# Wall-mounted fused switch-disconnector, four-pole

**Who needs it, and why**
- Electricians in food, timber and water plants feed one machine or sub-board from a three-phase main.
- They want one insulated wall enclosure that switches the feeder under load, isolates it with its neutral, and holds its three fuses.

**Electrical**
- 690 V, 50 Hz, 8 kV impulse; switch and fuse bases of the 630 A class to IEC 60947-3 and IEC 60269-2.
- 400 A continuously, shut, at 35 °C.
- Prospective fault current 50 kA, cleared by the fuses.

**Fits**
- NH3 fuses: blades 6 x 32 mm, 80 mm between the clips.
- Cable lugs for M10; supply from below, load out at the top.
- Our cable flanges: openings 274 x 72 mm, corners R28.

**Use and safety**
- Making and breaking must not depend on how fast the user turns the handle.
- At most 200 N on the handle; it survives 50 N m from two hands.
- Takes two padlocks with 6 mm shackles, at OFF only.
- Cannot be opened unless OFF, nor while padlocked.
- Must never reach OFF with a pole still closed.
- Fuse indicators readable with the enclosure shut.
- 3,000 operations.

**Place**
- Dust and hosing: IP56 with flanges fitted.
- No touchable metal that could become live; no earth connection.

**Size and mass**
- At most 400 wide, 800 high and 350 mm deep, with anything that pulls out.
- At most 20 kg without fuses, for one fitter.

**Business**
- 2,000 a year; works cost below €500 without fuses.
- We mould insulating electrical housings. Assembly is by hand at benches, with no furnace or open flame on that floor.

The designer's answer:

## What the brief turns into

At 630 A I expect 175 W in bars and contacts and 145 W in the fuses. A sealed box of this size sheds about 160 W at a rise of 40 K. It therefore carries 630 x √(160/320) = 445 A when shut. The required 400 A makes 129 W. Copper is sized for 630 A, and the label must give both currents.

## Decisions

**1. An insulating box with a clear cover.** A steel box needs an earth and can become live. The box is SMC, with a 4 mm floor and 3.3 mm walls. The cover is polycarbonate, so the fuse indicators can be read.

**2. Screws outside the seal.** The seal passes inside six hollow columns. Each column takes a cover screw in front and a wall screw behind, so neither pierces the sealed room. The box's tongue squeezes the 5 mm foam bead by 1.5 mm, or 30%.

**3. Switch below, fuses above.** Side by side, the switch (295 mm) and three fuse bases at 80 mm pitch need at least 515 mm; the limit is 400. Stacked, they fit 360 x 720. Each section is built on its own 308 x 310 x 6 GPO-3 plate. Moulded plates would need another large tool; routed ones need none, which suits the cost aim at 2,000 a year.

**4. Fixed fuses.** Fuses could ride on the moving contacts and save links. Three fuses add 3 kg to a carrier of about 0.8 kg, so the same spring energy would throw it at less than half the speed. They stay fixed.

**5. Two breaks in each pole.** Twin blades slide onto two knives.
- The stroke is 10 gap + 2 horn + 6 bevel + 7 flat land = 25 mm.
- A single break with the same 20 mm of total gap needs 35 mm, and a flexible conductor in each pole.
- The neutral's knives reach 2 mm further toward the blades, so it makes first and breaks last.
- Leaf springs press each blade end with about 45 N. Sliding on the lands takes 16 x 45 x 0.2 = 144 N; the bevels take about 280 N.
- Three steel splitters lie within each gap.

**6. The hand only winds springs.** A direct link would let a slow hand draw an arc. Instead, the hand winds two springs up to a crank's dead centre, and they throw it on from there.
- Each has 3.4 mm wire and a rate near 45 N/mm: 430 N at rest, 840 N at dead centre. Together they give each throw about 11.6 J.
- The peak torque is 2 x 615 N x 11.8 mm = 14.5 N m.
- The shaft brings the crank to dead centre at 79° on the way to ON, and at 18° on the way back. The 61° between them is lost motion, in which the crank runs ahead of the hand.

**7. A drum cam turns the throw into travel.** It surrounds the shaft, between the middle poles. Its flanks average 0.24 mm a degree over their first 5°, where the springs have little lever, and reach 0.51. On the bevels that gives 14.3 N m / 29.5 mm per radian = 485 N before friction. An insulating sleeve parts the steel cam from the poles.

**8. Rubber takes the blow.** Eight buffers at each end stop the carrier within 3.5 mm of overrun. They land on the base's plinths at OFF, and at ON on anvils screwed to the base's pillars.

**9. OFF must be true.** Two stems on the carrier stand in the way of two teeth on the driver. With the contacts closed, the shaft stops 13° before OFF. The teeth pass only when the carrier is within about 3 mm of fully open.
- The padlock slide finds its notches only at OFF. Pulled out, it also pushes a bolt into a groove of the shaft, which holds the cover on.
- A cross pin on the shaft passes the cover's keyhole only at OFF.

**10. One bar and one link.** Phase bars are 30 x 6: 630/180 = 3.5 A/mm². The fuse bases sit 25 mm left of centre, so the links step sideways by 7.5 or 22.5 mm. One link with 174.3 mm hole centres then serves all three phases within the bolt holes' play. With the bases centred, the lengths would differ by more than 5 mm.

**11. A long handle.** A knob of the dome's 41 mm radius would need more than 350 N. The arms end 140 mm from the shaft. With friction the peak is about 15.5 N m: 120 N near the end, 155 N at 100 mm.

**12. A shield over the supply.** With the cover off, the supply terminals stay live. A flat sheet over them would leave about 20 mm open on each side of the switch, enough for a finger. The clear shield therefore has side walls that end 5 mm above the plate, and no gap at lid, plate or box is over 10 mm, save about 13 mm at the plate's two lower corners, 105 mm below the shield's top and so out of a finger's reach.
- Four nuts hold it, so it comes off only with a tool. Their screws stay in the plate.
- It leaves 39 mm above the terminals for lugs and bolts.
- The heat run and the breaking tests must be made with it on.

## Making

- **Box, switch and fuse bases, carrier, tray, spring covers:** compression-moulded SMC or BMC, which bears heat and lasting load. Walls are drafted; threaded inserts are moulded in where screws need them.
- **Cover, terminal shield, handle parts, arc cages, sleeve and small insulators:** injection moulded, with slides for grooves and side slots.
- **Plates and barriers:** routed from GPO-3 sheet.
- **Terminals, blades, clips, tongues, links:** stamped or cropped copper. Tongues and links use the bar's full width, without side scrap.
- **Knives:** sawn from bevelled strip and resistance-brazed into the terminals in seconds, without furnace or flame. A cooled jaw keeps the bolted end hard.
- **Cam, driver, crank:** investment cast in 42CrMo4, since their shapes would take long milling. Cam and driver are hardened.
- **Shaft:** bright 12 mm square bar, turned at its ends, milled and drilled.
- **Springs:** coiled, bent, or formed from strip.
- **Trunnions and lock bolt:** turned; the bolt is acetal, since it passes the cover.
- **Spring guides, splitters, brackets:** stamped steel.
- **Seals:** foamed or die-cut.

**Bought:** screws, nuts, washers, spacer sleeves, inserts, pins, needle-bearing cam followers, buffers, O-rings, circlip and label.

## Assembly

1. Braze knives into terminals; stake splitters into cages.
2. Slide blades and leaf springs into the carrier; press in keepers and buffers; add the followers.
3. Load the switch base: guide pins, cages, carrier, terminals, sleeve, cam, return springs. Screw down the tray.
4. Fit the shaft with its driver, then the crank with its spring packs. A setting fork holds each pack short until its cover is screwed down.
5. Add detent, lid, flag and pins.
6. Build the fuse bases. Bolt both sections to their plates, and the shield over the supply terminals. Bolt the plates into the box, and join the links.
7. Build handle, bezel and interlock onto the cover, and close it at OFF.

## Check against the brief

| Target | Verdict |
|---|---|
| 400 x 800 x 350 mm | Met: 360 x 720 x 299; 314 deep with the padlock slide out |
| 20 kg | Met by estimate: 17.8 kg |
| 690 V, 8 kV | To be tested; neighbouring phase bars stand 35 mm apart |
| 630 A class, IEC standards | Missed at the fuse terminals, whose M10 departs from IEC 60269-2; all else to be tested |
| 400 A shut | Estimated 445 A; heat run to confirm |
| 50 kA, breaking capacity | To be tested |
| NH3 fuses, M10 lugs, flanges, cable directions | Met; the fitter supplies the lugs' bolts |
| Speed independent of the hand | Met by the lost motion; speed to be tested |
| 200 N on the handle | Met by estimate: 120 to 155 N |
| 50 N m | To be tested; about 800 N on each padlock hook |
| Two 6 mm padlocks, at OFF | Met: slot 17 x 8 mm |
| Opens only at OFF, not while padlocked | Met in geometry; forced opening to be tested |
| No false OFF | Not yet shown: the geometry bars it only while the carrier is whole, and the carrier's strength is still to be proved; welded-contact test to follow |
| Indicators readable | Met |
| 3,000 operations | Not yet shown: the carrier must be strengthened and the drive springs' fatigue worked out, then a life test |
| IP56 | To be tested with flanges and drain valve fitted |
| No touchable live metal, no earth | Met with cover and flanges on |
| 2,000 a year, €500 | Not costed; pieces, tools and labour are to be priced before release. Routed plates, one link and cropped bar serve it |

**Weak spots**
- 630 A is a free-air rating; the shut box cannot hold it.
- The drive springs reach about 1,040 MPa with the curvature factor. Their fatigue margin is small, and the tray has no room for a wider coil. This stays open: a fatigue sum for 6,000 throws must clear them before release, or coil and tray must grow.
- The trip to ON is estimated at 84 to 86° of the handle, and almost at the 90° stop with every tolerance against it. A tolerance sum must show that it always trips; if not, the dead centre has to come earlier.
- Beside their slots the fuse clips carry 630/105 = 6 A/mm²; the neutral terminal carries 630/110 = 5.7 beside its screw hole. The heat run must cover both.

**A strained carrier and the fuse terminals' thread**
- The carrier's stress in the blow is estimated close to its limit for some thousands of throws, and a break beside an outer pole could leave that pole closed while the stems let the shaft reach OFF. The beam must be strengthened, with more room in base and tray, until a fatigue sum and a life test show a clear margin, at some cost in mass and speed.
- The fuse terminals take M10, where the fuse standard has M12. The brief asks for M10 lugs and for that standard: which does the buyer want here?

The model that follows has none of this yet. The carrier, the drive springs' fatigue, the trip's tolerances and the pricing hold up its release; the thread must be settled before the fuse bases are said to meet their standard.

design.py (build123d, millimetres) builds the pieces and their assembly, and ends with product, the parts list, where each made piece names the folder of its shop programs. Its other words: bodies: what moves as one, the first standing still; joins: how the copies of a body hold; joints: a tree, each at 0 in the pose drawn; after: joints that move first; holds_by: the pair that keeps a setting, or hand, or load; flexible: thin and springy; stops: copies that meet at the end of a range; loops: pins that close a linkage; followers: pushed along until they touch; springs: their two ends; order: each copy with the way it comes from, and how far; show: about six seconds of the product at work; stands: false if it is held, hung or bolted down; mounted: what a wall, door or bench holds; comes_out: pulls right out; pushed: stays until it is moved on; bends: pressed aside as the other moves; yearly: how many are made in a year; spec: the ratings, loads, sizes and flows of such a product; aside: pushed off its place meanwhile; tools: tool points with their payload. Part 1 of 4:

FILE: design.py
"""Insulated wall enclosure with a four-pole 630 A load-break switch and three NH3 fuse bases.

Pieces are built as they lie on the bench: X to the right, Y up the wall, Z out of the wall."""

from functools import cache
from math import asin, atan2, cos, degrees, hypot, radians, sin, tan

from build123d import *


DRAFT, BORE_DRAFT, STEEP_DRAFT = 1, 0.5, 3
ROOT_R, EDGE_R = 1, 1
WALL_R, RIB_ROOT_R = 1.5, 0.4  # inside mouldings, between walls and at thin ribs
PLAY = 0.2  # a side, round what sits or runs in a moulding
SNUG = 0.1  # a side, round what a moulding locates
SEAT_PLAY = 0.3  # a side, round what is screwed down in a moulding
END_PLAY = 0.4  # lengthwise, for what lies between two pieces
SIDES = (-1, 1)
HALF_TURNS, CROSSED = (0, 180), (0, 90)
M3_CLEAR, M4_CLEAR, M6_CLEAR, M8_CLEAR, M10_CLEAR = 3.2, 4.5, 6.6, 9, 11
M4_SLOT_L = 5.5  # at the far screws of long mouldings, whose shrinkage scatters

# Box; Z counts from the wall
WIDTH, HEIGHT, DEPTH, OVERALL_DEPTH = 360, 720, 201, 299
RIM_Z, FLANGE_T = 131, 6
BACK_Z, FLOOR_Z = 3, 7  # floor thickness
BOX_WALL, BACK_R, FLOOR_R, BOX_CORNER_R = 3.3, 4, 3, 8  # wall thickness
COLUMN_INSET, COLUMN_D, COLUMN_DRAFT, COLUMN_INNER_R, COLUMN_BLEND = 12, 20.4, 0.75, 13.2, 6
COLUMN_ROOT_R = 3
COLUMNS = [(sx * (WIDTH / 2 - COLUMN_INSET), k * (HEIGHT / 2 - COLUMN_INSET)) for sx in SIDES for k in (-1, 0, 1)]
COLUMN_BORE, THREAD_SINK, COLUMN_THREAD_L, WALL_SEAT_Z = 12.1, 7, 29, 13  # narrower than the thread's crests, and wide enough for a head of 10 at the seat
COLUMN_THREAD = (RIM_Z - THREAD_SINK, RIM_Z - THREAD_SINK - COLUMN_THREAD_L)
SEAL_INSET, SEAL_R, SEAL_BLEND = 7, 11.2, 6.5
TONGUE_W, TONGUE_H, TONGUE_R = 3, 3, 0.5  # sealing tongue on the rim
OPENING_W, OPENING_H, OPENING_R, OPENING_Z = 274, 72, 28, 70
DRAIN_D, DRAIN_AT = 5, (132, 13)
BOSS_D, BOSS_FOOT_D = 14, 36
NUT_D, NUT_L, NUT_END = 9, 12, 1.2  # moulded-in blind M6 nuts

# Cover; Z counts from the box's rim
COVER_H = DEPTH - RIM_Z
COVER_FACE_T, COVER_WALL, COVER_EDGE_R = 4, 3, 3  # thicknesses
COVER_INSET, COVER_FLANGE_H = 1.5, 10
GROOVE_W, GROOVE_H, GROOVE_R, INNER_LIP, SEAL_H = 5, 6.5, 0.8, 1.7, 5
TUBE_D, TUBE_H, TUBE_BORE, LIP_Z, LIP_H = 18.5, 29, 14.6, 22, 3
GATE_MARK_D, GATE_LAND_D, MARK_DEPTH, SPRUE_D = 12, 6, 0.3, 5
SCREW_D, SCREW_PITCH, SCREW_THREAD_L, SCREW_NECK_D, SCREW_BORE = 14, 2, 24, 11.4, 6.5  # round thread with a core of 12.2
SCREW_THREAD = (-TUBE_H - THREAD_SINK, -TUBE_H - THREAD_SINK - SCREW_THREAD_L)
KNOB_D, KNOB_H, KNOB_EDGE_R, COLLAR_D, COLLAR_L = 19.5, 6, 2.5, 14.2, 6.5
KEY_SOCKET, KEY_DEPTH, KEY_MOUTH_D, KEY_LEAD = 8.3, 9.5, 10.5, 1.5  # for a hexagon key of 8
SCREW_LIFT, COVER_LIFT = 25, 105

# Mounting plates
PLATE_W, PLATE_H, PLATE_T, PLATE_R, PLATE_Z, PLATE_Y = 308, 310, 6, 2, 20, 180
PLATE_PITCH = 290
PLATE_SCREWS = [(sx * PLATE_PITCH / 2, sy * PLATE_PITCH / 2) for sx in SIDES for sy in SIDES]
FLOOR_NUTS = [(x, y + s * PLATE_Y) for s in SIDES for x, y in PLATE_SCREWS]
SPARE_HOLES = {94: 8.5, 124: 5.5}
FIXING_WASHER = (6.4, 14, 1.5)
LABEL_W, LABEL_H, LABEL_T, LABEL_AT = 52, 18, 0.2, (51, -146)

# Fuse bases, IEC 60269-2 size NH3; Z counts from the plate's face
FUSE_PITCH, FUSE_MIDDLE = 80, -25
FUSES = [FUSE_MIDDLE + k * FUSE_PITCH for k in (-1, 0, 1)]
BASE_W, BASE_L, BASE_R, BASE_FLOOR, BASE_WALL = 60, 174, 5, 8, 5
PEDESTAL_FOOT_Y, PEDESTAL_Y, VALLEY_R = 33, 38, 2
BASE_SCREW_Y, SPARE_FIXING, SPARE_FIXING_D = 25, (15, -12.5), 5.5
BAR_W, BAR_T, BAR_END = 30, 6, 15
CLIP_GAP, CLIP_L, CLIP_T, CLIP_W, CLIP_Z, CLIP_TOP = 80, 24, 3, 42, 26, 89
HEEL_L, HEEL_Z, HEEL_R = 5, 37, 2
FUSE_BLADE_H = 32
CLIP_Y = (CLIP_GAP + CLIP_L) / 2
NECK_GAP, JAW_GAP = 5, 4  # the jaws lean together, so that they lie flat on the blade that spreads them
SHOULDER_Z, NECK_Z, FLARE_L, FLARE_ANGLE, FLARE_R = 43, 57, 7, 20, 6
FLARE_ROOT = ((JAW_GAP + CLIP_T) / 2, CLIP_TOP - FLARE_L)
FLARE_TIP = (FLARE_ROOT[0] + FLARE_L * sin(radians(FLARE_ANGLE)), FLARE_ROOT[1] + FLARE_L * cos(radians(FLARE_ANGLE)))
CLIP_CORNER = ((CLIP_W - CLIP_T) / 2, CLIP_Z + CLIP_T / 2)
CLIP_LINE = [(0, CLIP_CORNER[1]), CLIP_CORNER, (CLIP_CORNER[0], SHOULDER_Z), ((NECK_GAP + CLIP_T) / 2, NECK_Z), FLARE_ROOT, FLARE_TIP]
CLIP_SLOT_W, CLIP_SLOT_D, CLIP_SLOT_AT = 6.5, 40, (19, 53)  # sawn after forming, not punched
TONGUE_Z = CLIP_Z + CLIP_T
TERMINAL_CENTRES, TAP_OFF_Y, TAP_OFF_D = 210, 84, 5  # the terminals take M10 like the switch's, where the standard has M12
PRESSURE_PLATE_T = 1.5
RING_D, RING_T, RING_W, RING_Z, RING_WRAP = 30, 2, 6, 59.5, 304
RING_FREE = 8  # degrees of preload: 70 N on the empty jaws, 130 N on a fuse's blade
RING_NOSE_W, RING_NOSE_L, RING_DROP, DIMPLE_D, DIMPLE_Z = 3, 1.1, 11, 4, 72.5
DIMPLE_GAP = NECK_GAP - (NECK_GAP - JAW_GAP) * (DIMPLE_Z - NECK_Z) / (FLARE_ROOT[1] - NECK_Z)
RING_LEG = ((RING_D / 2 - RING_T) * sin(radians(RING_WRAP / 2)) - DIMPLE_GAP / 2 - CLIP_T) / -cos(radians(RING_WRAP / 2))
CLIP_SLEEVE, CLIP_SEAT, CLIP_SCREW_WELL = (8.4, 16, 4), (8.4, 21, 2), 22.5
CLIP_SLEEVE_Z = CLIP_Z - CLIP_SLEEVE[2]
CLIP_SCREW_Z = CLIP_SLEEVE_Z - CLIP_SEAT[2]
SIDE_CORE, SIDE_CORE_AT, END_CORE_L, CORE_R = (11, 18), (19.5, 50.5), 17, 3
BARRIER_L, BARRIER_H, BARRIER_T, BARRIER_R, BARRIER_Y = 204, 135, 2, 4, -3
WINDOW_W, WINDOW_H, WINDOW_R, WINDOW_Y, WINDOW_Z = 8, 9, 1.5, 25, 20
BARRIER_SIDES = ((0, 1), (2, -1), (2, 1))  # the base that carries each barrier, and on which side
BRACKET_L, BRACKET_H, BRACKET_T, BRACKET_TOE, BRACKET_R = 70, 19, 1.5, 19, 1
CLINCH_W, CLINCH_L, CLINCH_Z = 6, 9, WINDOW_Z + 0.1
PEG_X, PEG_W, PEG_H, PEG_HOLE, PEG_WELL_D, PEG_RELIEF_W, PEG_RELIEF_X = 20, 3, 9, 3.6, 6.6, 2, 23.5
BRACKET_SEAT = (BASE_W - 2 * (BRACKET_TOE - PLAY), BRACKET_L + 2 * PLAY)
BRACKET_WEB_X = (FUSE_PITCH - BARRIER_T - BRACKET_T) / 2
BRACKET_LINE = [(PEG_X, PEG_H), (PEG_X, BRACKET_T / 2), (BRACKET_WEB_X, BRACKET_T / 2), (BRACKET_WEB_X, CLINCH_Z)]

# Switch; Z counts from the plate's face, X and Y from the shaft
POLE_PITCH = 65
POLES = [k * POLE_PITCH for k in (-1.5, -0.5, 0.5, 1.5)]
SWITCH_W, SWITCH_H, SWITCH_R, SWITCH_TOP = 295, 129, 10, 92
DECK_Z, SWITCH_FLOOR, SWITCH_SPREAD = 68, 4, 1  # floor thickness
CHAMBER_W, CHAMBER_L, CHAMBER_Y, CHAMBER_R = 54, 20, 36.5, 2
BLADE_SLOT_W, ROOM_L, SLIT = 26, 254, 0.35  # SLIT: a side, between the carrier's fins and the walls
PARTITIONS = (-POLE_PITCH, 0, POLE_PITCH)
TERMINAL_Z, TERMINAL_HOLE_Y, TERMINAL_SCREW_Y = 61.5, 81.5, 55
TERMINAL_SCREWS = [(x, s * TERMINAL_SCREW_Y) for x in POLES for s in SIDES]
NEUTRAL_W, PHASE_CORNER_R, NEUTRAL_CORNER_R = 25, 4.5, 1.5
NOSE_W, NOSE_Y, NOSE_WAIST, NOSE_ROOT_Y, BRAZE_GAP = 18, 25, (10, 40), 45, 0.05
LUG_W, LUG_Y, LUG_TOP, LUG_R, LUG_GROOVE = 14, 78, 79, 3, (3, 7)
LUG_NECK, LUG_NECK_Y, LUG_FLUTE_D = 11, 70.5, 10
FOOT_AT, FOOT_W, FOOT_T, FOOT_END, FOOT_R = (120, 73.5), 22, 6.5, 8, 4
FEET = [(sx * FOOT_AT[0], sy * FOOT_AT[1]) for sx in SIDES for sy in SIDES]
TERMINAL_CORE_L, GABLE_CORE, LUG_CORE, LUG_CORE_Y = 11, (12, 119), (8, 9), 68
PARTITION_CORE, PARTITION_CORE_Y, MIDDLE_CORE_Y, NUT_SKIN = (6, 25), 36.5, 47, 3
SMALL_NUT_D, SMALL_NUT_L = 6.5, 10  # moulded-in M4 nuts
LID_WALL, LID_EDGE_R, LID_RIB, LID_RIB_H, LID_RIB_Y, LID_WEB = 2.7, 1.5, 1.6, 3, 22.3, 2.2
LID_WEBS = ((POLE_PITCH, LID_RIB_Y), (7.5, 29.4))  # X, and the Y at which each begins
LID_SCREW_X, LID_SCREW_Y, LID_SCREW_Z, LID_WELL_D, LID_POST_D = 136.5, 52.5, 85, 13.5, 10
LID_SCREWS = [(k * LID_SCREW_X, sy * LID_SCREW_Y) for k in (-1, 0, 1) for sy in SIDES]
LID_WELL_Y = SWITCH_H / 2 - SWITCH_R - 0.5
LID_WELLS = [(k * LID_SCREW_X, sy * LID_WELL_Y) for k in (-1, 0, 1) for sy in SIDES]
LID_FRAMES = ((POLE_PITCH, 32, 22, 0), (SWITCH_W / 2, 44, 46, 0), (0, 35, 48, 16))  # ribs astride the long edges: X, width, height, radius
FLAG_D, FLAG_T, FLAG_BOSS_H, POINTER_R, POINTER_ROOT_W, POINTER_TIP_W = 34, 3, 10, 22, 6, 1.6
FLAG_HUB_D, FLAG_LUG_R, FLAG_LUG_ARC, FLAG_OVERRUN = 21, 13.5, 24, 4
DIAL_RADII, DIAL_ANGLE, DIAL_LINE, TICK_W, TICK_L = (26, 37), 105, 0.8, 1.2, 6

# Terminal shield; Z counts from the plate's face, X and Y from the shaft
SHIELD_W, SHIELD_Y, SHIELD_H, SHIELD_WALL, SHIELD_R, SHIELD_GAP = 274, (-163, -58), 110, 3, 7, 1.5
SHIELD_Z, SHIELD_FOOT_T, SHIELD_FOOT_W, SHIELD_FOOT_R, SHIELD_SPREAD = 5.2, 4, 16, 4, 307  # its feet stand on M6 nuts
SHIELD_FEET = [(sx * 146, y) for sx in SIDES for y in (-118, -80)]

# Links
LINK_END, LINK_BEND_AT, LINK_ANGLE, LINK_R = 12.5, 30, 35, 8
LINK_RISE = 2 * PLATE_Y - TERMINAL_CENTRES / 2 - TERMINAL_HOLE_Y
LINK_CENTRES = 174.3  # one length serves all three phases, within the play of the bolt holes
LINK_STEP = TERMINAL_Z - TONGUE_Z
LINK_LINE = [(-LINK_END, BAR_T / 2), (LINK_BEND_AT, BAR_T / 2), (LINK_BEND_AT + LINK_STEP / tan(radians(LINK_ANGLE)), BAR_T / 2 - LINK_STEP),
             (LINK_CENTRES + LINK_END, BAR_T / 2 - LINK_STEP)]
M10_WASHER = (10.2, 20, 1.6)
M8_WASHER = (8.2, 16, 1.4)
M6_WASHER = (6.4, 10, 0.7)

# Contacts: twin blades slide onto two knives in each pole
GAP, LAND = 10, 7  # from horn to knife at OFF; flat on flat at ON
HORN_H, HORN_L, LAND_Y = 2, 5, 11  # the blade's middle shoulder ends inside the carrier
NEUTRAL_LEAD = 2  # the neutral makes first and breaks last
KNIFE_T, KNIFE_Y0, KNIFE_Y1, KNIFE_MITRE = 8, 17, 45.5, 16  # 180 mm2 under the terminal, like the bars
BEVEL_H, BEVEL_W = 6, 1.4  # 13 degrees: at a friction of 0.2 the blades go on with 280 N
STROKE = GAP + HORN_H + BEVEL_H + LAND
BLADE_T, BLADE_H, BLADE_L, BLADE_R = 5, 20, 72, 2
BLADE_SPREAD = 0.7  # more than a knife can stand off centre, so that both blades always bear
BLADE_REST = KNIFE_T / 2 - BLADE_SPREAD
LAND_Z = BLADE_H - HORN_H - LAND / 2
LEAF_T, LEAF_L, LEAF_R, LEAF_CROWN, LEAF_MIDDLE, LEAF_FOOT, LEAF_FOOT_W, LEAF_END = 0.8, 62, 8, 8, 14, 4, 8, 6
POCKET_W = 22.4
LEAF_BOW = POCKET_W / 2 - BLADE_REST - BLADE_T - LEAF_T
LEAF_LINE = [(0, LEAF_BOW + LEAF_T / 2), (LEAF_CROWN / 2, LEAF_BOW + LEAF_T / 2), (LEAF_L / 2 - LEAF_FOOT, LEAF_T / 2), (LEAF_L / 2, LEAF_T / 2)]
LEAF_FREE = 3.5  # degrees of preload in each arm: 30 N at rest, 45 N on a knife

# Contact carrier
CARRIER_W, CARRIER_FLOOR, CARRIER_WALL, WEB_H, WEB_Y = 38.6, 3.4, 2.5, 21.5, 15
CARRIER_H = 2 * CARRIER_FLOOR + BLADE_H + PLAY
BRIDGE_L = POLE_PITCH - POCKET_W - 2 * CARRIER_WALL
KNIFE_NOTCH_W, KNIFE_NOTCH_Y, KNIFE_NOTCH_MOUTH = 12, 15, 18
RING_FLAT, RING_Y, WELL_R = 12.5, 23.9, 19.1
OVERRUN = 3.5  # room beyond each end of the stroke, in which the buffers stop the carrier
CARRIER_Z = SWITCH_FLOOR + OVERRUN
HIGHEST_Z = CARRIER_Z + STROKE + OVERRUN
CARRIER_STOP_Z, ANVIL_Z = HIGHEST_Z + CARRIER_H, HIGHEST_Z + WEB_H
FIN_L, FIN_H, STEM_BACK, STEM_Y, STEM_H = 9, 51.4, 9.5, 20.1, 54.6
STEM_RIB_X, STEM_RIB_Y, STEM_RIB_H = 6.5, 18, ANVIL_Z - CARRIER_Z
RAMP_X, RAMP_LEAN, RAMP_MEETS = 11, 4, 13  # the driver's teeth reach a closed carrier so many degrees before OFF
PILLAR_T, PILLAR_SCREW_Y, PILLAR_GRIP = 12, 7, 5
PILLAR_WINDOW = PILLAR_T + 4 * SEAT_PLAY
PILLARS = [(s * POLE_PITCH, 0) for s in SIDES]
PILLAR_SCREWS = [(x, s * PILLAR_SCREW_Y) for x, _ in PILLARS for s in SIDES]
KEEPER_T, KEEPER_L, KEEPER_NOTCH, KEEPER_LEAD, KEEPER_GRIP, KEEPER_PRESS = 4, 22, 2, 0.5, 2.8, 0.1
KEEPER_Z, KEEPER_H = CARRIER_FLOOR - KEEPER_GRIP, CARRIER_FLOOR + KEEPER_NOTCH - PLAY
# Eight buffers at each end hold 13 J within the overrun; a throw leaves 10 J at most
BUFFER_D, BUFFER_H, BUFFER_GIVE, BUFFER_SEAT_D, BUFFER_SEAT_H, BUFFER_ROOM_D, BUFFER_AT = 10, 12, 0.3, 9.7, 3.5, 12, (13, 7)
BUFFERS = [(x + sx * BUFFER_AT[0], sy * BUFFER_AT[1]) for x, _ in PILLARS for sx in SIDES for sy in SIDES]
PLINTH_Z, ANVIL_SINK = 7, 2
BUFFER_LEVELS = (PLINTH_Z - CARRIER_Z, ANVIL_Z + ANVIL_SINK - STROKE - CARRIER_Z - BUFFER_H)
GUIDE_X, GUIDE_D, GUIDE_L, GUIDE_Z = 118, 10, 65, 1.5
GUIDES = [(s * GUIDE_X, 0) for s in SIDES]
GUIDE_SEAT_D, GUIDE_CORE_D, GUIDE_BORE, GUIDE_BOSS_D, GUIDE_BOSS_H, GUIDE_CAP_H = 10.15, 9.7, 10.3, 16, 2, 1.5
RETURN_D, RETURN_WIRE, RETURN_COILS, RETURN_FREE = 8, 0.7, 22, 80  # two springs: 16 N at OFF, twice the carrier's weight, and 30 N at ON
RETURN_Y, RETURN_SEAT_Z, RETURN_WELL_D, RETURN_PEG_D, RETURN_PEG_L = 12, 5, 9, 6, 20
RETURNS = [(s * GUIDE_X, s * RETURN_Y) for s in SIDES]
ROLLER_D, ROLLER_W, ROLLER_Y, ROLLER_Z, ROLLER_BOSS_W = 10, 5, 14.1, 13, 13
STUD_D, STUD_L, STUD_COLLAR_D, STUD_COLLAR_T, STUD_RACE_D, STUD_KEY, STUD_NUT_D = 5, 6.5, 7.5, 0.5, 6, 2.5, 9
STUD_Y = ROLLER_Y + ROLLER_W / 2 + STUD_COLLAR_T
KNIFE_Z = CARRIER_Z + CARRIER_FLOOR + BLADE_H + GAP
KNIFE_H = TERMINAL_Z + BAR_T - KNIFE_Z

# Arc chutes
CAGE_W, CAGE_Y0, CAGE_Y1, CAGE_CHEEK, CAGE_BACK, CAGE_FLOOR, CAGE_NOTCH = 51, 28, 45, 3.2, 2.5, 2.5, 10
FLUE_W, FLUE_H, FLUE_R, FLUE_X, FLUE_Z = 10, 22, 2, 15, 35
PORT_W, PORT_L, PORT_Z, OUTLET_W, OUTLET_L, OUTLET_H = 12, 11, FLUE_Z - FLUE_H / 2, 20, 14, 25
SPLITTER_T, SPLITTER_W, SPLITTER_NOTCH, SPLITTER_NOTCH_R, SPLITTER_YOKE = 1.2, 47, 24, 3, 4
TANG_W, TANG_R, TANG_HEAD_W, TANG_HEAD_H = 12, 0.8, 13.4, 0.7
SPLITTER_PITCH = 2.6
SPLITTER_LEVELS = [KNIFE_Z - GAP + k * SPLITTER_PITCH for k in range(3)]  # all lie between the open horn and its knife

# Snap drive, greased for life, with independent manual operation to IEC 60947-3. The hand only winds two springs up to their dead centre;
# crank and cam then run their whole way within the lost motion, even if the handle is held where they trip
THROW, DEAD_ON, DEAD_OFF = 90, 79, 18  # of the shaft: in all, and at the dead centre on its way to ON and to OFF; the handle leads it by the socket's play
CRANK_END = 63  # of the crank, to each side of the dead centre
LOST_MOTION, IDLE = DEAD_ON - DEAD_OFF, DEAD_ON - CRANK_END
SHAFT_OFF = THROW / 2
SHAFT, SHAFT_L, SHAFT_Z, SHAFT_PLAY, CROSS_PIN_D, CROSS_PIN_L, DRIVER_PIN_L = 12, 214, 6.8, 0.15, 4, 20, 16
SHAFT_TIP_D, SHAFT_TIP_L, SQUARE_R, JOURNAL_D, JOURNAL_L, JOURNAL_EDGE = 9, 4, 0.2, 10, 10, 0.5
SHAFT_TAP_D, SHAFT_TAP_L, SHAFT_DRILL_D, SHAFT_DRILL_L, SHAFT_WASHER = 6, 12.5, 5, 16, (6.4, 18, 1.6)
KEYWAY_W, KEYWAY_H, KEYWAY_L = 4, 2.5, 50.5
# The cam's flanks, as degrees past the dead centre and the carrier's travel. They begin shallow, where the springs have little lever:
# at a friction of 0.2 in the drive they close with 360 N on the bevels, and open with 300 N or more
FLANK = ((3, -0.8), (10, 0), (15, 1.2), (20, 3.1), (25, 5.5), (35, 10.6), (49, 17.8), (CRANK_END, STROKE), (71, 29.1))
ISLAND_X, ISLAND_GAP = (0, 4.1), 2.5  # its rear face across the track, and how far it stands off the resting roller
CAM_R, CAM_Z, CAM_HUB_D, CAM_BORE, CAM_LAND = 16.6, 12, 22.2, 18, 0.3
CAM_SEAT_Z = CAM_Z - END_PLAY  # the cam bears on this seat at ON, and on the driver at OFF
SLEEVE_T, SLEEVE_SEAT_Z, SLEEVE_KEY, SLEEVE_KEY_X = 1.4, 10, (4, 2), 16
TRAY_L, TRAY_W, TRAY_R, TRAY_WALL, TRAY_FLOOR, TRAY_Z, TRAY_TOP = 288, 42, 4.5, 3, 3, 64, 85
TRAY_BOWL_R, TRAY_BOWL_FLOOR, TRAY_BELLY_W, TRAY_BELLY_X = 29.8, 2, 48, (20, 44)
TRAY_CHEEK, TRAY_TAB_X, TRAY_KEEL_T = (15, 44.2), 14.5, 14
TRAY_SCREW_X, TRAY_SCREW_Y, FORK_X, FORK_W, FORK_Z = 133.5, 38, 107, 9, 70.5
TRAY_FIXINGS = [(s * TRAY_SCREW_X, 0) for s in SIDES] + [(0, s * TRAY_SCREW_Y) for s in SIDES]
SMALL_NUTS = ((LID_SCREWS, DECK_Z), (TRAY_FIXINGS, TRAY_Z), (PILLAR_SCREWS, ANVIL_Z))
SPRING_COVER_X, SPRING_COVER_W, SPRING_COVER_T, SPRING_COVER_R = 43, 40, 4, 2
POST_D, POST_W, POST_R, POST_WELL_D, POST_FLOOR, POST_CORE, POST_CORE_Y = 13, 34, 2.5, 9, 5, (6, 6), 10.8
EAR_W, EAR_Y, EAR_R, TRAY_RIB, TRAY_RIB_L = 26, 44, 5, 2.4, 52
CRANK_R, CRANK_T, CRANK_SLOT, CRANK_SLOT_X, CRANK_BORE, CRANK_TIP_R, DRIVE_Z, END_FLOAT = 15, 10, 3.3, 5.5, 17.4, 6, 76, 0.1
CRANK_Z, CRANK_TOP = (DRIVE_Z + s * CRANK_T / 2 for s in SIDES)
CRANK_PIN_D, CRANK_PIN_HOLE = 6, 5.97
DOG_W, DOG_Y, DOG_Z = 8, 12, 58
DRIVER_T, DRIVER_HUB_R, DRIVER_R, TOOTH_R, TOOTH_BACK = 5.6, 11.7, 17.8, 26.2, -8
DRIVER_Z = CRANK_Z - PLAY - DRIVER_T
ROD_T, ROD_W, ROD_L, ROD_TIP_R, ROD_EYE_D, ROD_BORE = 3, 9, 108, 3, 12, 6.1
ROD_SHOULDER, ROD_SHOULDER_W, ROD_SHOULDER_L, ROD_ROOT_R = 22, 15, 3, 0.25
RETAINER_D, RETAINER_L, RETAINER_X = 3, 14, 103.5
TRUNNION_X, TRUNNION_D, TRUNNION_FLAT, TRUNNION_BORE, SPIGOT_D, SPIGOT_L, SPIGOT_EDGE, SPIGOT_PLAY = 98, 16, 4, 9.7, 8, 2.6, 0.4, 0.2
TRUNNION_L, TRUNNION_BOSS_DROP = TRAY_TOP - TRAY_Z - TRAY_FLOOR - SPIGOT_PLAY, 0.7
DRIVE_SPRING_D, DRIVE_SPRING_WIRE, DRIVE_SPRING_COILS, DRIVE_SPRING_FREE = 17, 3.4, 12, 75.7  # 840 N at the dead centre; 14.5 N m at most, and 12 at each end
CRANK_PIN = (CRANK_R * cos(radians(CRANK_END)), CRANK_R * sin(radians(CRANK_END)))
ROD_REACH = hypot(TRUNNION_X - CRANK_PIN[0], CRANK_PIN[1])
ROD_ANGLE = -degrees(atan2(CRANK_PIN[1], TRUNNION_X - CRANK_PIN[0]))
DRIVE_SPRING_L = ROD_REACH - ROD_SHOULDER - TRUNNION_FLAT
DRIVE_SPRING_TRAVEL = ROD_REACH - (TRUNNION_X - CRANK_R)
DETENT_D, DETENT_T, DETENT_NOTCH, DETENT_FLANK, DETENT_Z = 24.6, 4, 1.8, 30, 88.1
DETENT_WIRE, DETENT_BEND_R, DETENT_NOSE_X, DETENT_L = 2, 4, 7, 100
DETENT_GROOVE_W, DETENT_SHELF_D = 2.8, 29
DETENT_FREE = 2  # degrees of preload: 15 N in a notch, 35 N between them
DETENT_APEX = DETENT_D / 2 - DETENT_NOTCH + DETENT_WIRE / 2 - DETENT_BEND_R * (1 / cos(radians(DETENT_FLANK)) - 1)
DETENT_Y = DETENT_APEX + DETENT_NOSE_X * tan(radians(DETENT_FLANK))
FLAG_GAP = 0.6
FLAG_Z = SWITCH_TOP + FLAG_GAP
FLAG_PIN_Z = FLAG_Z + FLAG_T + FLAG_BOSS_H / 2
DRIVER_PIN_Z = DRIVER_Z + DRIVER_T + END_FLOAT + CROSS_PIN_D / 2

# Bezel and interlock plate; Z counts from the cover's face
BEZEL_CORNER, BEZEL_HALF, BEZEL_R, BEZEL_H, BEZEL_WALL, BEZEL_DRAFT = 44, 48.5, 3.5, 34, 2.5, 1.5
RECESS_D, RECESS_Z, RECESS_FLOOR, RECESS_WALL, RECESS_TIE_W, TICK_DEPTH = 85, 26, 3, 1.8, 20, 0.5
BEZEL_RIB_T, BEZEL_RIB_Z = 1.5, 3
BEAM_W, BEAM_Z, BEAM_CORE, HAND_STOP_RADII, HAND_STOP_H = 13, 26.5, (5, 7), (35.5, 39.5), 4
WEEP_W, WEEP_H, WEEP_X = 6, 1.5, 8
BEZEL_SCREW_PITCH, SCREW_BOSS_D, SCREW_PILOT, SCREW_WELL_D = 58, 9, 3.6, 9.4
BEZEL_SCREWS = [(sx * BEZEL_SCREW_PITCH / 2, sy * BEZEL_SCREW_PITCH / 2) for sx in SIDES for sy in SIDES]
SPINDLE_D, SPINDLE_ROOT_D, SPINDLE_END, SPINDLE_LEAD = 25, 25.6, -10, 0.8
BEARING_D, BEARING_BORE, BEARING_SPIGOT_D, BEARING_END = 33.5, 25.85, 29.6, -5
O_RING, O_RING_SEAT_D, O_RING_SEAT_H = 2.5, 29.6, 3.4
O_RING_LEAD, O_RING_LEAD_ANGLE, O_RING_EDGE_R = 1.5, 18, 0.3  # lead-in to ISO 3601-2
O_RING_SEAT_Z = RECESS_Z - O_RING_LEAD - O_RING_SEAT_H
CIRCLIP_T, CIRCLIP_GROOVE_D, CIRCLIP_GROOVE_W = 1.2, 23.9, 1.3  # DIN 471 for a shaft of 25
CIRCLIP_BACK, CIRCLIP_ECCENTRIC, CIRCLIP_LUG, CIRCLIP_EYE = 3, 0.5, 4.4, 2
CIRCLIP_Z = BEARING_END - PLAY - CIRCLIP_GROOVE_W / 2
GASKET_W, GASKET_R, GASKET_BORE, GASKET_T, GASKET_GAP = 74, 8, 29, 1.5, 1.2
INTERLOCK_H, INTERLOCK_WALL, INTERLOCK_RIB, INTERLOCK_SEAT, INTERLOCK_WELL_D = 16, 2.5, 1.8, 3, 38
INTERLOCK_PIN_L, INTERLOCK_PIN_Z, KEYHOLE_D, KEYHOLE_SLOT = 28, -14, 18.5, (5.5, 30)
SHAFT_HOLES = (DRIVER_PIN_Z, FLAG_PIN_Z, DEPTH - PLATE_Z + INTERLOCK_PIN_Z)

# Handle; Z counts from the dome's base, but for the shaft's socket and the bolt from the cover's face
HANDLE_Z = BEZEL_H + 0.5
HANDLE_H = OVERALL_DEPTH - DEPTH - HANDLE_Z
DOME_R, HANDLE_WALL, HANDLE_ROOF, HANDLE_DRAFT, CROWN_R, HANDLE_EDGE_R = 41, 3, 3.8, 1.5, 110, 2
ARM_L, ARM_HALF, TIP_HALF, TIP_BOW, TIP_R, TIP_INNER_R = 137, 18.3, 14, 3.5, 4.5, 2.5
ARM_ROOT_Z, ARM_TIP_Z, SWEEP_FOOT_X, SWEEP_X, SWEEP_R = 38, 44, 43, 49, 22
SEAM_X, SEAM, CREASE_W = -43, 0.5, 1
THROAT_X, THROAT_Z, THROAT_R = -28, 37.7, 1.5  # the short arm's underside
ROOF_Z = HANDLE_H - HANDLE_ROOF
ARM_RIBS, ARM_RIB_T = (62, 86, 110), 2.2
PLUG_W, PLUG_Z, PLUG_FLOOR_Z, PLUG_END, SOCKET_END = 27.5, 41, 44.6, -14, -13  # the second arm's plug
PLUG_PARTING_Z, PLUG_ROOT_R, PLUG_LEAD = PLUG_Z + WALL_R, 0.8, 0.6
JOINT_SCREW_X, JOINT_HOLE_D, JOINT_MOUTH_D = -35, 6.5, 10
JOINT_BOSS_W, JOINT_BOSS_Z, JOINT_PILOT = 6.2, 35, 2.3
HUB_T, HUB_SCREW_Y, HUB_PILOT_L = 3.5, 27, 26.5
HUB_KEY_H, HUB_KEY_T, HUB_RIBS, HUB_WELL_D = 8, 2.6, (-23, -16, 16, 35), 24.8
SOCKET_W, SOCKET_TOP, SOCKET_WALL, SOCKET_RELIEF_D, SOCKET_LEAD = SHAFT + 2 * PLAY, 41, 2.5, 14.8, 1.5
BOLT_Z, BOLT_L, BOLT_BORE, BOLT_NOSE_BORE, BOLT_NOSE_L, BOLT_POINT, BOLT_EDGE, BOLT_STROKE = 30.5, 12.7, 5.8, 5, 5, 1.9, 0.5, 2.5
BOLT_RING, BOLT_GROOVE_D, BOLT_GROOVE_W, BOLT_GROOVE_AT, BOLT_BOSS_W, BOLT_RECESS, BOLT_RAMP_L = (4, 1), 4.25, 1.3, 5.2, 9, 8, 6.5
LOCK_GROOVE_D, LOCK_GROOVE_W, LOCK_GROOVE_Z = 11.5, 2.5, DEPTH - PLATE_Z + BOLT_Z
TAB_L, TAB_W, TAB_T, NAIL_SLIT = 24, 16, 3, 0.8
SLIDE_T, SLIDE_LIFT, SLIDE_STOP_W, SLIDE_LEDGE_Z, SLIDE_KNEE_Z, SLIDE_YOKE_Z = 4.5, 15, 4, 33, 10, 19
LEG_X, YOKE_X, HOOK_X, HOOK_END, HOOK_GAP, TRACK_PLAY, SHACKLE_SLOT = 19, 24, 26.5, 35.5, 1, 0.5, (17, 8)
SLIDE_SPRING_X, SLIDE_SPRING_D, SLIDE_SPRING_WIRE, SLIDE_SPRING_COILS, SLIDE_SPRING_FREE = 34, 10, 0.8, 8, 34
SPRING_PEG_L, SPRING_PEG_ROOT, SPRING_PEG_TIP, SPRING_CROSS = 5, 6.8, 5.6, (7.8, 1.8)


# Features that many pieces share

def rect(w, h, r=0, at=((0, 0),), turn=0):
    with BuildSketch() as sketch:
        with Locations(*at):
            RectangleRounded(w, h, r, turn) if r else Rectangle(w, h, turn)
    return sketch.sketch


def disc(d, at=((0, 0),)):
    with BuildSketch() as sketch:
        with Locations(*at):
            Circle(d / 2)
    return sketch.sketch


def screw_slot(at):
    """A clearance hole for M4, lengthened along X."""
    with BuildSketch() as sketch:
        with Locations(*at):
            SlotOverall(M4_SLOT_L, M4_CLEAR)
    return sketch.sketch


def hexagon(across):
    with BuildSketch() as sketch:
        RegularPolygon(across / 2, 6, major_radius=False)
    return sketch.sketch


def outline(*corners, r=0):
    with BuildSketch() as sketch:
        with BuildLine():
            Polyline(*corners, close=True)
        make_face()
        if r:
            fillet(sketch.vertices(), r)
    return sketch.sketch


def sector(r0, r1, start, arc):
    with BuildSketch() as sketch:
        with BuildLine():
            inner, outer = CenterArc((0, 0), r0, start, arc), CenterArc((0, 0), r1, start, arc)
            for end in (0, 1):
                Line(inner @ end, outer @ end)
        make_face()
    return sketch.sketch


def strip(corners, t, r):
    """The section of a strip of thickness t that is bent along its middle line with the inner radius r."""
    with BuildSketch() as sketch:
        with BuildLine():
            FilletPolyline(*corners, radius=r + t / 2)
        trace(line_width=t)
    return sketch.sketch


def pad(sketch, z0, z1, taper=0, mode=Mode.ADD):
    """Extrudes the sketch from z0 to z1; with a taper it narrows toward z1, with a negative one it widens."""
    neutral = Plane((0, 0, z0), z_dir=(0, 0, z1 - z0))
    solids = extrude(Pos(0, 0, z0) * sketch, abs(z1 - z0), dir=neutral.z_dir, mode=Mode.PRIVATE).solids()
    if taper:
        solids = [s.draft(s.faces().filter_by(Plane.XY, reverse=True), neutral, taper) for s in solids]
    add(solids, mode=mode)


def pocket(sketch, z0, z1, taper=0):
    pad(sketch, z0, z1, taper, Mode.SUBTRACT)


def through(sketch, plane, width, mode=Mode.ADD):
    """Extrudes the sketch evenly to both sides of the plane."""
    extrude(plane * sketch, width / 2, both=True, mode=mode)


def level(part, z):
    """The edges that lie at the height z."""
    return part.edges().filter_by(lambda e: all(abs((e @ t).Z - z) < 0.001 for t in (0, 0.3, 1)))


def roots(part, z):
    """The edges round what stands on the flat faces at the height z."""
    faces = part.faces().filter_by(Plane.XY).filter_by_position(Axis.Z, z - 0.001, z + 0.001)
    return [edge for face in faces for wire in face.inner_wires() for edge in wire.edges()]


def sharp_edges(part, sense):
    """The edges at which two faces meet in a ridge (sense 1) or in a hollow (sense -1)."""
    def sharp(edge):
        (first, along), (second, _) = sides[edge]
        return sense * first.normal_at(along @ 0.5).cross(second.normal_at(along @ 0.5)).dot(along % 0.5) > 0.2

    sides = {}
    for face in part.faces():
        for edge in face.edges():
            sides.setdefault(edge, []).append((face, edge))
    return ShapeList(edge for edge in sides if len(sides[edge]) == 2 and sharp(edge))


def inside_corners(part):
    return sharp_edges(part, -1)


def room_corners(room, mouth):
    """The sharp edges of a room that is cored out, but for those of its mouth at that height."""
    return sharp_edges(room, 1).filter_by(lambda e: abs(e.center().Z - mouth) > 0.001)


def both_sides(half):
    """A line that is symmetric about X = 0, from its right half."""
    return [(-x, y) for x, y in reversed(half)] + half


def mirrored(x, y):
    return sorted({(sx * x, sy * y) for sx in SIDES for sy in SIDES})


# Enclosure

@cache
def seal_line(out, radius=None, corner=None):
    """The line of the seal, moved outward by out. It passes inside each column at the given radius."""
    with BuildSketch() as sketch:
        Rectangle(WIDTH - 2 * (SEAL_INSET - out), HEIGHT - 2 * (SEAL_INSET - out))
        for x, y in COLUMNS:
            with Locations(Location((x, y), 0 if x > 0 else 180)):
                Circle(radius or SEAL_R - out, mode=Mode.SUBTRACT)
        fillet(sketch.vertices(), corner or SEAL_BLEND + out)
    return sketch.sketch


@cache
def seal_band(width):
    with BuildSketch() as sketch:
        offset(seal_line(0), width / 2, mode=Mode.ADD)
        add(seal_line(-width / 2), mode=Mode.SUBTRACT)
    return sketch.sketch


def box_room():
    with BuildPart() as room:
        pad(seal_line(-BOX_WALL, COLUMN_INNER_R, COLUMN_BLEND), RIM_Z, FLOOR_Z, DRAFT)
        fillet(level(room, FLOOR_Z), FLOOR_R)
    return room.part


def make_box():
    flange_z, boss_z = RIM_Z - FLANGE_T, PLATE_Z - PLATE_T
    with BuildPart() as box:
        pad(rect(WIDTH - 2 * SEAL_INSET, HEIGHT - 2 * SEAL_INSET, BOX_CORNER_R), flange_z, BACK_Z, DRAFT)
        fillet(level(box, BACK_Z), BACK_R)
        pad(disc(COLUMN_D, COLUMNS), flange_z, 0, COLUMN_DRAFT)
        fillet(inside_corners(box), COLUMN_ROOT_R)
        pad(disc(BOSS_D, FLOOR_NUTS), BACK_Z, 0, STEEP_DRAFT)
        pad(rect(WIDTH, HEIGHT, COLUMN_INSET), flange_z, RIM_Z, DRAFT)
        fillet(level(box, 0) + level(box, RIM_Z), EDGE_R)
        add(box_room(), mode=Mode.SUBTRACT)
        pad(seal_band(TONGUE_W), RIM_Z, RIM_Z + TONGUE_H)
        fillet(level(box, RIM_Z + TONGUE_H), TONGUE_R)
        with Locations(*[(x, y, FLOOR_Z) for x, y in FLOOR_NUTS]):
            Cone(BOSS_FOOT_D / 2, BOSS_D / 2, boss_z - FLOOR_Z, align=(Align.CENTER, Align.CENTER, Align.MIN))
        pocket(disc(NUT_D, FLOOR_NUTS), boss_z, boss_z - NUT_L)
        # The columns take the cover screws in front and the wall screws behind, both outside the seal
        pocket(disc(TUBE_BORE, COLUMNS), RIM_Z, COLUMN_THREAD[0], DRAFT)
        pocket(disc(SCREW_D, COLUMNS), *COLUMN_THREAD)
        pocket(disc(COLUMN_BORE, COLUMNS), COLUMN_THREAD[1], WALL_SEAT_Z, BORE_DRAFT)
        pocket(disc(M6_CLEAR, COLUMNS), WALL_SEAT_Z, 0, BORE_DRAFT)
        # Openings for the cable flanges, and a hole for a drain valve in the lower wall; flanges and valve are sold apart
        through(rect(OPENING_W, OPENING_H, OPENING_R, [(0, OPENING_Z)]), Plane.XZ, HEIGHT, Mode.SUBTRACT)
        through(disc(DRAIN_D, [DRAIN_AT]), Plane.XZ.offset(HEIGHT / 2 - COLUMN_INSET), 2 * BOX_WALL, Mode.SUBTRACT)
    return box.part


def make_cover():
    inner, lip, roof = -GROOVE_W / 2 - INNER_LIP, SEAL_INSET - GROOVE_W / 2, COVER_H - COVER_FACE_T
    with BuildSketch() as groove:
        RectangleRounded(WIDTH - 2 * lip, HEIGHT - 2 * lip, COLUMN_INSET - lip)
        add(disc(2 * SEAL_R - GROOVE_W, COLUMNS), mode=Mode.SUBTRACT)
        fillet(groove.edges().filter_by(GeomType.LINE).vertices(), ROOT_R)
        add(seal_line(-GROOVE_W / 2), mode=Mode.SUBTRACT)
    with BuildPart() as cover:
        pad(rect(WIDTH - 2 * COVER_INSET, HEIGHT - 2 * COVER_INSET, COLUMN_INSET - COVER_INSET), 0, COVER_FLANGE_H, DRAFT)
        pad(seal_line(inner + COVER_WALL), COVER_FLANGE_H, COVER_H, DRAFT)
        fillet(level(cover, COVER_H), COVER_EDGE_R)
        pad(disc(TUBE_D, COLUMNS), COVER_FLANGE_H, TUBE_H, DRAFT)
        fillet(roots(cover, COVER_FLANGE_H), ROOT_R)
        pocket(seal_line(inner), 0, roof, DRAFT)
        fillet(level(cover, roof), ROOT_R)
        pocket(groove.sketch, 0, GROOVE_H, BORE_DRAFT)
        fillet(level(cover, GROOVE_H), GROOVE_R)
        # A thread in the lip of each tube keeps its screw captive
        pocket(disc(COLLAR_D + 2 * SEAT_PLAY, COLUMNS), TUBE_H, LIP_Z, BORE_DRAFT)
        fillet(level(cover, LIP_Z), ROOT_R / 2)
        pocket(disc(TUBE_BORE, COLUMNS), 0, LIP_Z - LIP_H, BORE_DRAFT)
        pocket(disc(SCREW_D, COLUMNS), LIP_Z - LIP_H, LIP_Z)
        pocket(disc(GATE_MARK_D) - disc(GATE_LAND_D), COVER_H, COVER_H - MARK_DEPTH)
        pocket(disc(BEARING_SPIGOT_D + 2 * PLAY, [(0, -PLATE_Y)]), COVER_H, roof, DRAFT)
        pocket(disc(M4_CLEAR, [(x, y - PLATE_Y) for x, y in BEZEL_SCREWS]), COVER_H, roof)
    return cover.part


def make_cover_seal():
    """A jointless bead that fills the groove. It is drawn free; the box's tongue squeezes it by 30%."""
    with BuildPart() as seal:
        pad(seal_band(GROOVE_W), 0, SEAL_H, BORE_DRAFT)
        fillet(level(seal, 0) + level(seal, SEAL_H), GROOVE_R)
    return seal.part

def make_cover_screw():
    """Cored from both ends. Its neck runs free in the cover's threaded lip."""
    (neck, tip), floor = SCREW_THREAD, KNOB_H - KEY_DEPTH
    with BuildPart() as screw:
        pad(disc(KNOB_D), 0, KNOB_H, DRAFT)
        fillet(level(screw, KNOB_H), KNOB_EDGE_R)
        pad(disc(COLLAR_D), 0, -COLLAR_L)
        pad(disc(SCREW_NECK_D), -COLLAR_L, neck)
        pad(disc(SCREW_D), neck, tip)
        fillet(roots(screw, 0), SEAT_PLAY)
        fillet(roots(screw, -COLLAR_L) + roots(screw, neck), ROOT_R)
        chamfer(level(screw, tip), EDGE_R)
        pocket(hexagon(KEY_SOCKET), KNOB_H, floor, BORE_DRAFT)
        fillet(level(screw, floor), ROOT_R / 2)
        pocket(disc(KEY_MOUTH_D), KNOB_H, KNOB_H - KEY_LEAD, 45)
        for z in (floor, tip):
            pocket(disc(SCREW_BORE), z, (floor + tip) / 2, BORE_DRAFT)
    return screw.part


def mounting_plate(fixings):
    with BuildPart() as plate:
        with BuildSketch():
            RectangleRounded(PLATE_W, PLATE_H, PLATE_R)
            add(disc(M6_CLEAR, PLATE_SCREWS + fixings), mode=Mode.SUBTRACT)
            for x, d in SPARE_HOLES.items():
                add(disc(d, mirrored(x, PLATE_PITCH / 2)), mode=Mode.SUBTRACT)
        extrude(amount=PLATE_T)
    return plate.part


def make_switch_plate():
    return mounting_plate(FEET + SHIELD_FEET)


def make_fuse_plate():
    return mounting_plate([(x, s * BASE_SCREW_Y) for x in FUSES for s in SIDES])


# Fuse section

def make_fuse_base():
    end_core_y = BASE_L / 2 - BASE_WALL - END_CORE_L / 2
    with BuildSketch() as valley:
        add(outline(*both_sides([(PEDESTAL_FOOT_Y, BASE_FLOOR), (PEDESTAL_Y, TONGUE_Z)])))
        fillet(valley.vertices().group_by(Axis.Y)[0], VALLEY_R)
    with BuildPart() as base:
        pad(rect(BASE_W, BASE_L, BASE_R), 0, TONGUE_Z, DRAFT)
        fillet(level(base, TONGUE_Z), EDGE_R)
        through(valley.sketch, Plane.YZ, BASE_W, Mode.SUBTRACT)
        pocket(rect(CLIP_W + 4 * PLAY, CLIP_GAP + 2 * (CLIP_L + HEEL_L + PLAY)), TONGUE_Z, CLIP_Z, DRAFT)
        # Coring of the pedestals
        pocket(rect(BASE_W - 2 * BASE_WALL, END_CORE_L, CORE_R, mirrored(0, end_core_y)), 0, CLIP_Z - BASE_WALL, DRAFT)
        pocket(rect(*SIDE_CORE, CORE_R, mirrored(*SIDE_CORE_AT)), 0, CLIP_Z - BASE_WALL, DRAFT)
        fillet(level(base, CLIP_Z - BASE_WALL), ROOT_R)
        # A steel seat and sleeve, as wide as the spring washer, take the clip screw's force, so that no plastic lies in the joint that carries the current
        pocket(disc(CLIP_SCREW_WELL, mirrored(0, CLIP_Y)), 0, CLIP_SLEEVE_Z, DRAFT)
        pocket(disc(CLIP_SLEEVE[1] + 2 * SNUG, mirrored(0, CLIP_Y)), CLIP_SLEEVE_Z, CLIP_Z, -DRAFT)
        pocket(disc(FIXING_WASHER[1] + 2 * SEAT_PLAY, mirrored(0, BASE_SCREW_Y)), FOOT_T, BASE_FLOOR + VALLEY_R, -DRAFT)
        pocket(disc(M6_CLEAR, mirrored(0, BASE_SCREW_Y)), FOOT_T, 0, -DRAFT)
        pocket(disc(SPARE_FIXING_D, [(s * SPARE_FIXING[0], s * SPARE_FIXING[1]) for s in SIDES]), BASE_FLOOR, 0, -DRAFT)
        # The base clamps a barrier's bracket under either side, and a hole takes the bracket's peg
        pocket(rect(*BRACKET_SEAT, at=mirrored(BASE_W / 2, 0)), 0, BRACKET_T)
        pocket(disc(PEG_HOLE, mirrored(PEG_X, 0)), BASE_FLOOR, 0, -DRAFT)
        pocket(disc(PEG_WELL_D, mirrored(PEG_X, 0)), 0, 2 * BRACKET_T, DRAFT)
    return base.part


def make_fuse_clip():
    """Lyre contact for a blade 6 x 32, IEC 60269-2 NH3. The ring spring passes through the slots of both jaws,
    and the floor runs on under the tongue as a heel."""
    half, heel = CLIP_L / 2, CLIP_L / 2 + HEEL_L
    flare = Pos(FLARE_ROOT[0], 0, FLARE_ROOT[1]) * Rot(0, FLARE_ANGLE, 0) * Plane.YZ.location
    with BuildSketch() as side:
        add(outline((-half, 0), (heel, 0), (heel, HEEL_Z), (half, HEEL_Z), (half, 2 * CLIP_TOP), (-half, 2 * CLIP_TOP)))
        fillet(side.vertices().group_by(Axis.Y)[1], HEEL_R)
    with BuildSketch() as corners:
        Rectangle(2 * CLIP_L, 2 * FLARE_L, align=(Align.CENTER, Align.MIN))
        RectangleRounded(CLIP_L, 2 * FLARE_L, FLARE_R, mode=Mode.SUBTRACT)
    with BuildSketch() as slot:
        SlotCenterPoint((CLIP_W, CLIP_SLOT_AT[1]), CLIP_SLOT_AT, CLIP_SLOT_D)
    with BuildPart() as clip:
        through(strip(CLIP_LINE, CLIP_T, CLIP_T), Plane.XZ, 2 * CLIP_L)
        through(side.sketch, Plane.YZ, 2 * CLIP_W, Mode.INTERSECT)
        through(corners.sketch, flare, 2 * CLIP_T, Mode.SUBTRACT)
        through(slot.sketch, Plane.XZ, CLIP_SLOT_W, Mode.SUBTRACT)
        through(disc(DIMPLE_D, [(0, DIMPLE_Z)]), Plane.YZ, CLIP_W, Mode.SUBTRACT)
        mirror(about=Plane.YZ)
        pocket(disc(M8_CLEAR), CLIP_Z, TONGUE_Z)
    return clip.part


def make_pressure_plate():
    """Spreads the nut's force over the lap of tongue and clip."""
    with BuildPart() as plate:
        with BuildSketch():
            add(rect(BAR_W, CLIP_L + HEEL_L, HEEL_R, [(0, HEEL_L / 2)]))
            Circle(M8_CLEAR / 2, mode=Mode.SUBTRACT)
        extrude(amount=PRESSURE_PLATE_T)
    return plate.part


def make_clip_spring():
    """An open ring whose shoulders press the jaws together; a nose at each end snaps into the jaw's hole."""
    with BuildPart() as ring:
        for leg, width in ((RING_LEG, RING_W), (RING_LEG + RING_NOSE_L, RING_NOSE_W)):
            with BuildSketch():
                with BuildLine():
                    arc = CenterArc((0, 0), (RING_D - RING_T) / 2, -90, RING_WRAP / 2)
                    PolarLine(arc @ 1, leg, direction=arc % 1)
                trace(line_width=RING_T)
                mirror(about=Plane.YZ)
            extrude(amount=width / 2, dir=(0, 0, 1), both=True)
    return ring.part


def make_fuse_tongue():
    start, end = CLIP_GAP / 2, TERMINAL_CENTRES / 2 + BAR_END
    with BuildPart() as tongue:
        with BuildSketch():
            add(rect(BAR_W, end - start, at=[(0, (start + end) / 2)]))
            for y, d in ((CLIP_Y, M8_CLEAR), (TAP_OFF_Y, TAP_OFF_D), (TERMINAL_CENTRES / 2, M10_CLEAR)):
                add(disc(d, [(0, y)]), mode=Mode.SUBTRACT)
        extrude(amount=BAR_T)
    return tongue.part


def make_barrier():
    """X runs along the fuse, Y away from the plate."""
    with BuildPart() as barrier:
        with BuildSketch():
            add(rect(BARRIER_L, BARRIER_H, BARRIER_R, [(BARRIER_Y, BARRIER_H / 2)]))
            add(rect(WINDOW_W, WINDOW_H, WINDOW_R, [(s * WINDOW_Y, WINDOW_Z + WINDOW_H / 2) for s in SIDES]), mode=Mode.SUBTRACT)
        extrude(amount=BARRIER_T)
    return barrier.part


def make_barrier_bracket(fold=180):
    """Its two lugs pass through the barrier's windows at a fold of 90 degrees, and are then clinched flat."""
    mean = (BARRIER_T + BRACKET_T) / 2
    with BuildSketch() as lug:
        with BuildLine():
            root = Line((BRACKET_WEB_X, BRACKET_H), BRACKET_LINE[-1])
            bend = JernArc(root @ 1, root % 1, mean, -fold)
            PolarLine(bend @ 1, CLINCH_L + mean * radians(180 - fold), 90 - fold)
        trace(line_width=BRACKET_T)
    with BuildPart() as bracket:
        through(strip([(BRACKET_TOE, BRACKET_T / 2), BRACKET_LINE[2], (BRACKET_WEB_X, BRACKET_H)], BRACKET_T, BRACKET_T), Plane.XZ, BRACKET_L)
        fillet(bracket.edges().filter_by(Axis.Z).group_by(Axis.X)[0] + bracket.edges().filter_by(Axis.X).group_by(Axis.Z)[-1], BRACKET_R)
        pocket(rect(2 * PEG_RELIEF_X, PEG_W + 2 * PEG_RELIEF_W), 0, BRACKET_T)
        through(strip([*BRACKET_LINE[:2], (PEG_RELIEF_X, BRACKET_T / 2)], BRACKET_T, BRACKET_T), Plane.XZ, PEG_W)
        for s in SIDES:
            through(lug.sketch, Plane.XZ.offset(s * WINDOW_Y), CLINCH_W)
    return bracket.part


def make_link():
    """Bar 30 x 6, stepped down from the switch's terminal to the fuse's tongue."""
    with BuildPart() as link:
        through(strip(LINK_LINE, BAR_T, LINK_R), Plane.YZ, BAR_W)
        pocket(disc(M10_CLEAR, [(0, 0), (0, LINK_CENTRES)]), -LINK_STEP, BAR_T)
    return link.part
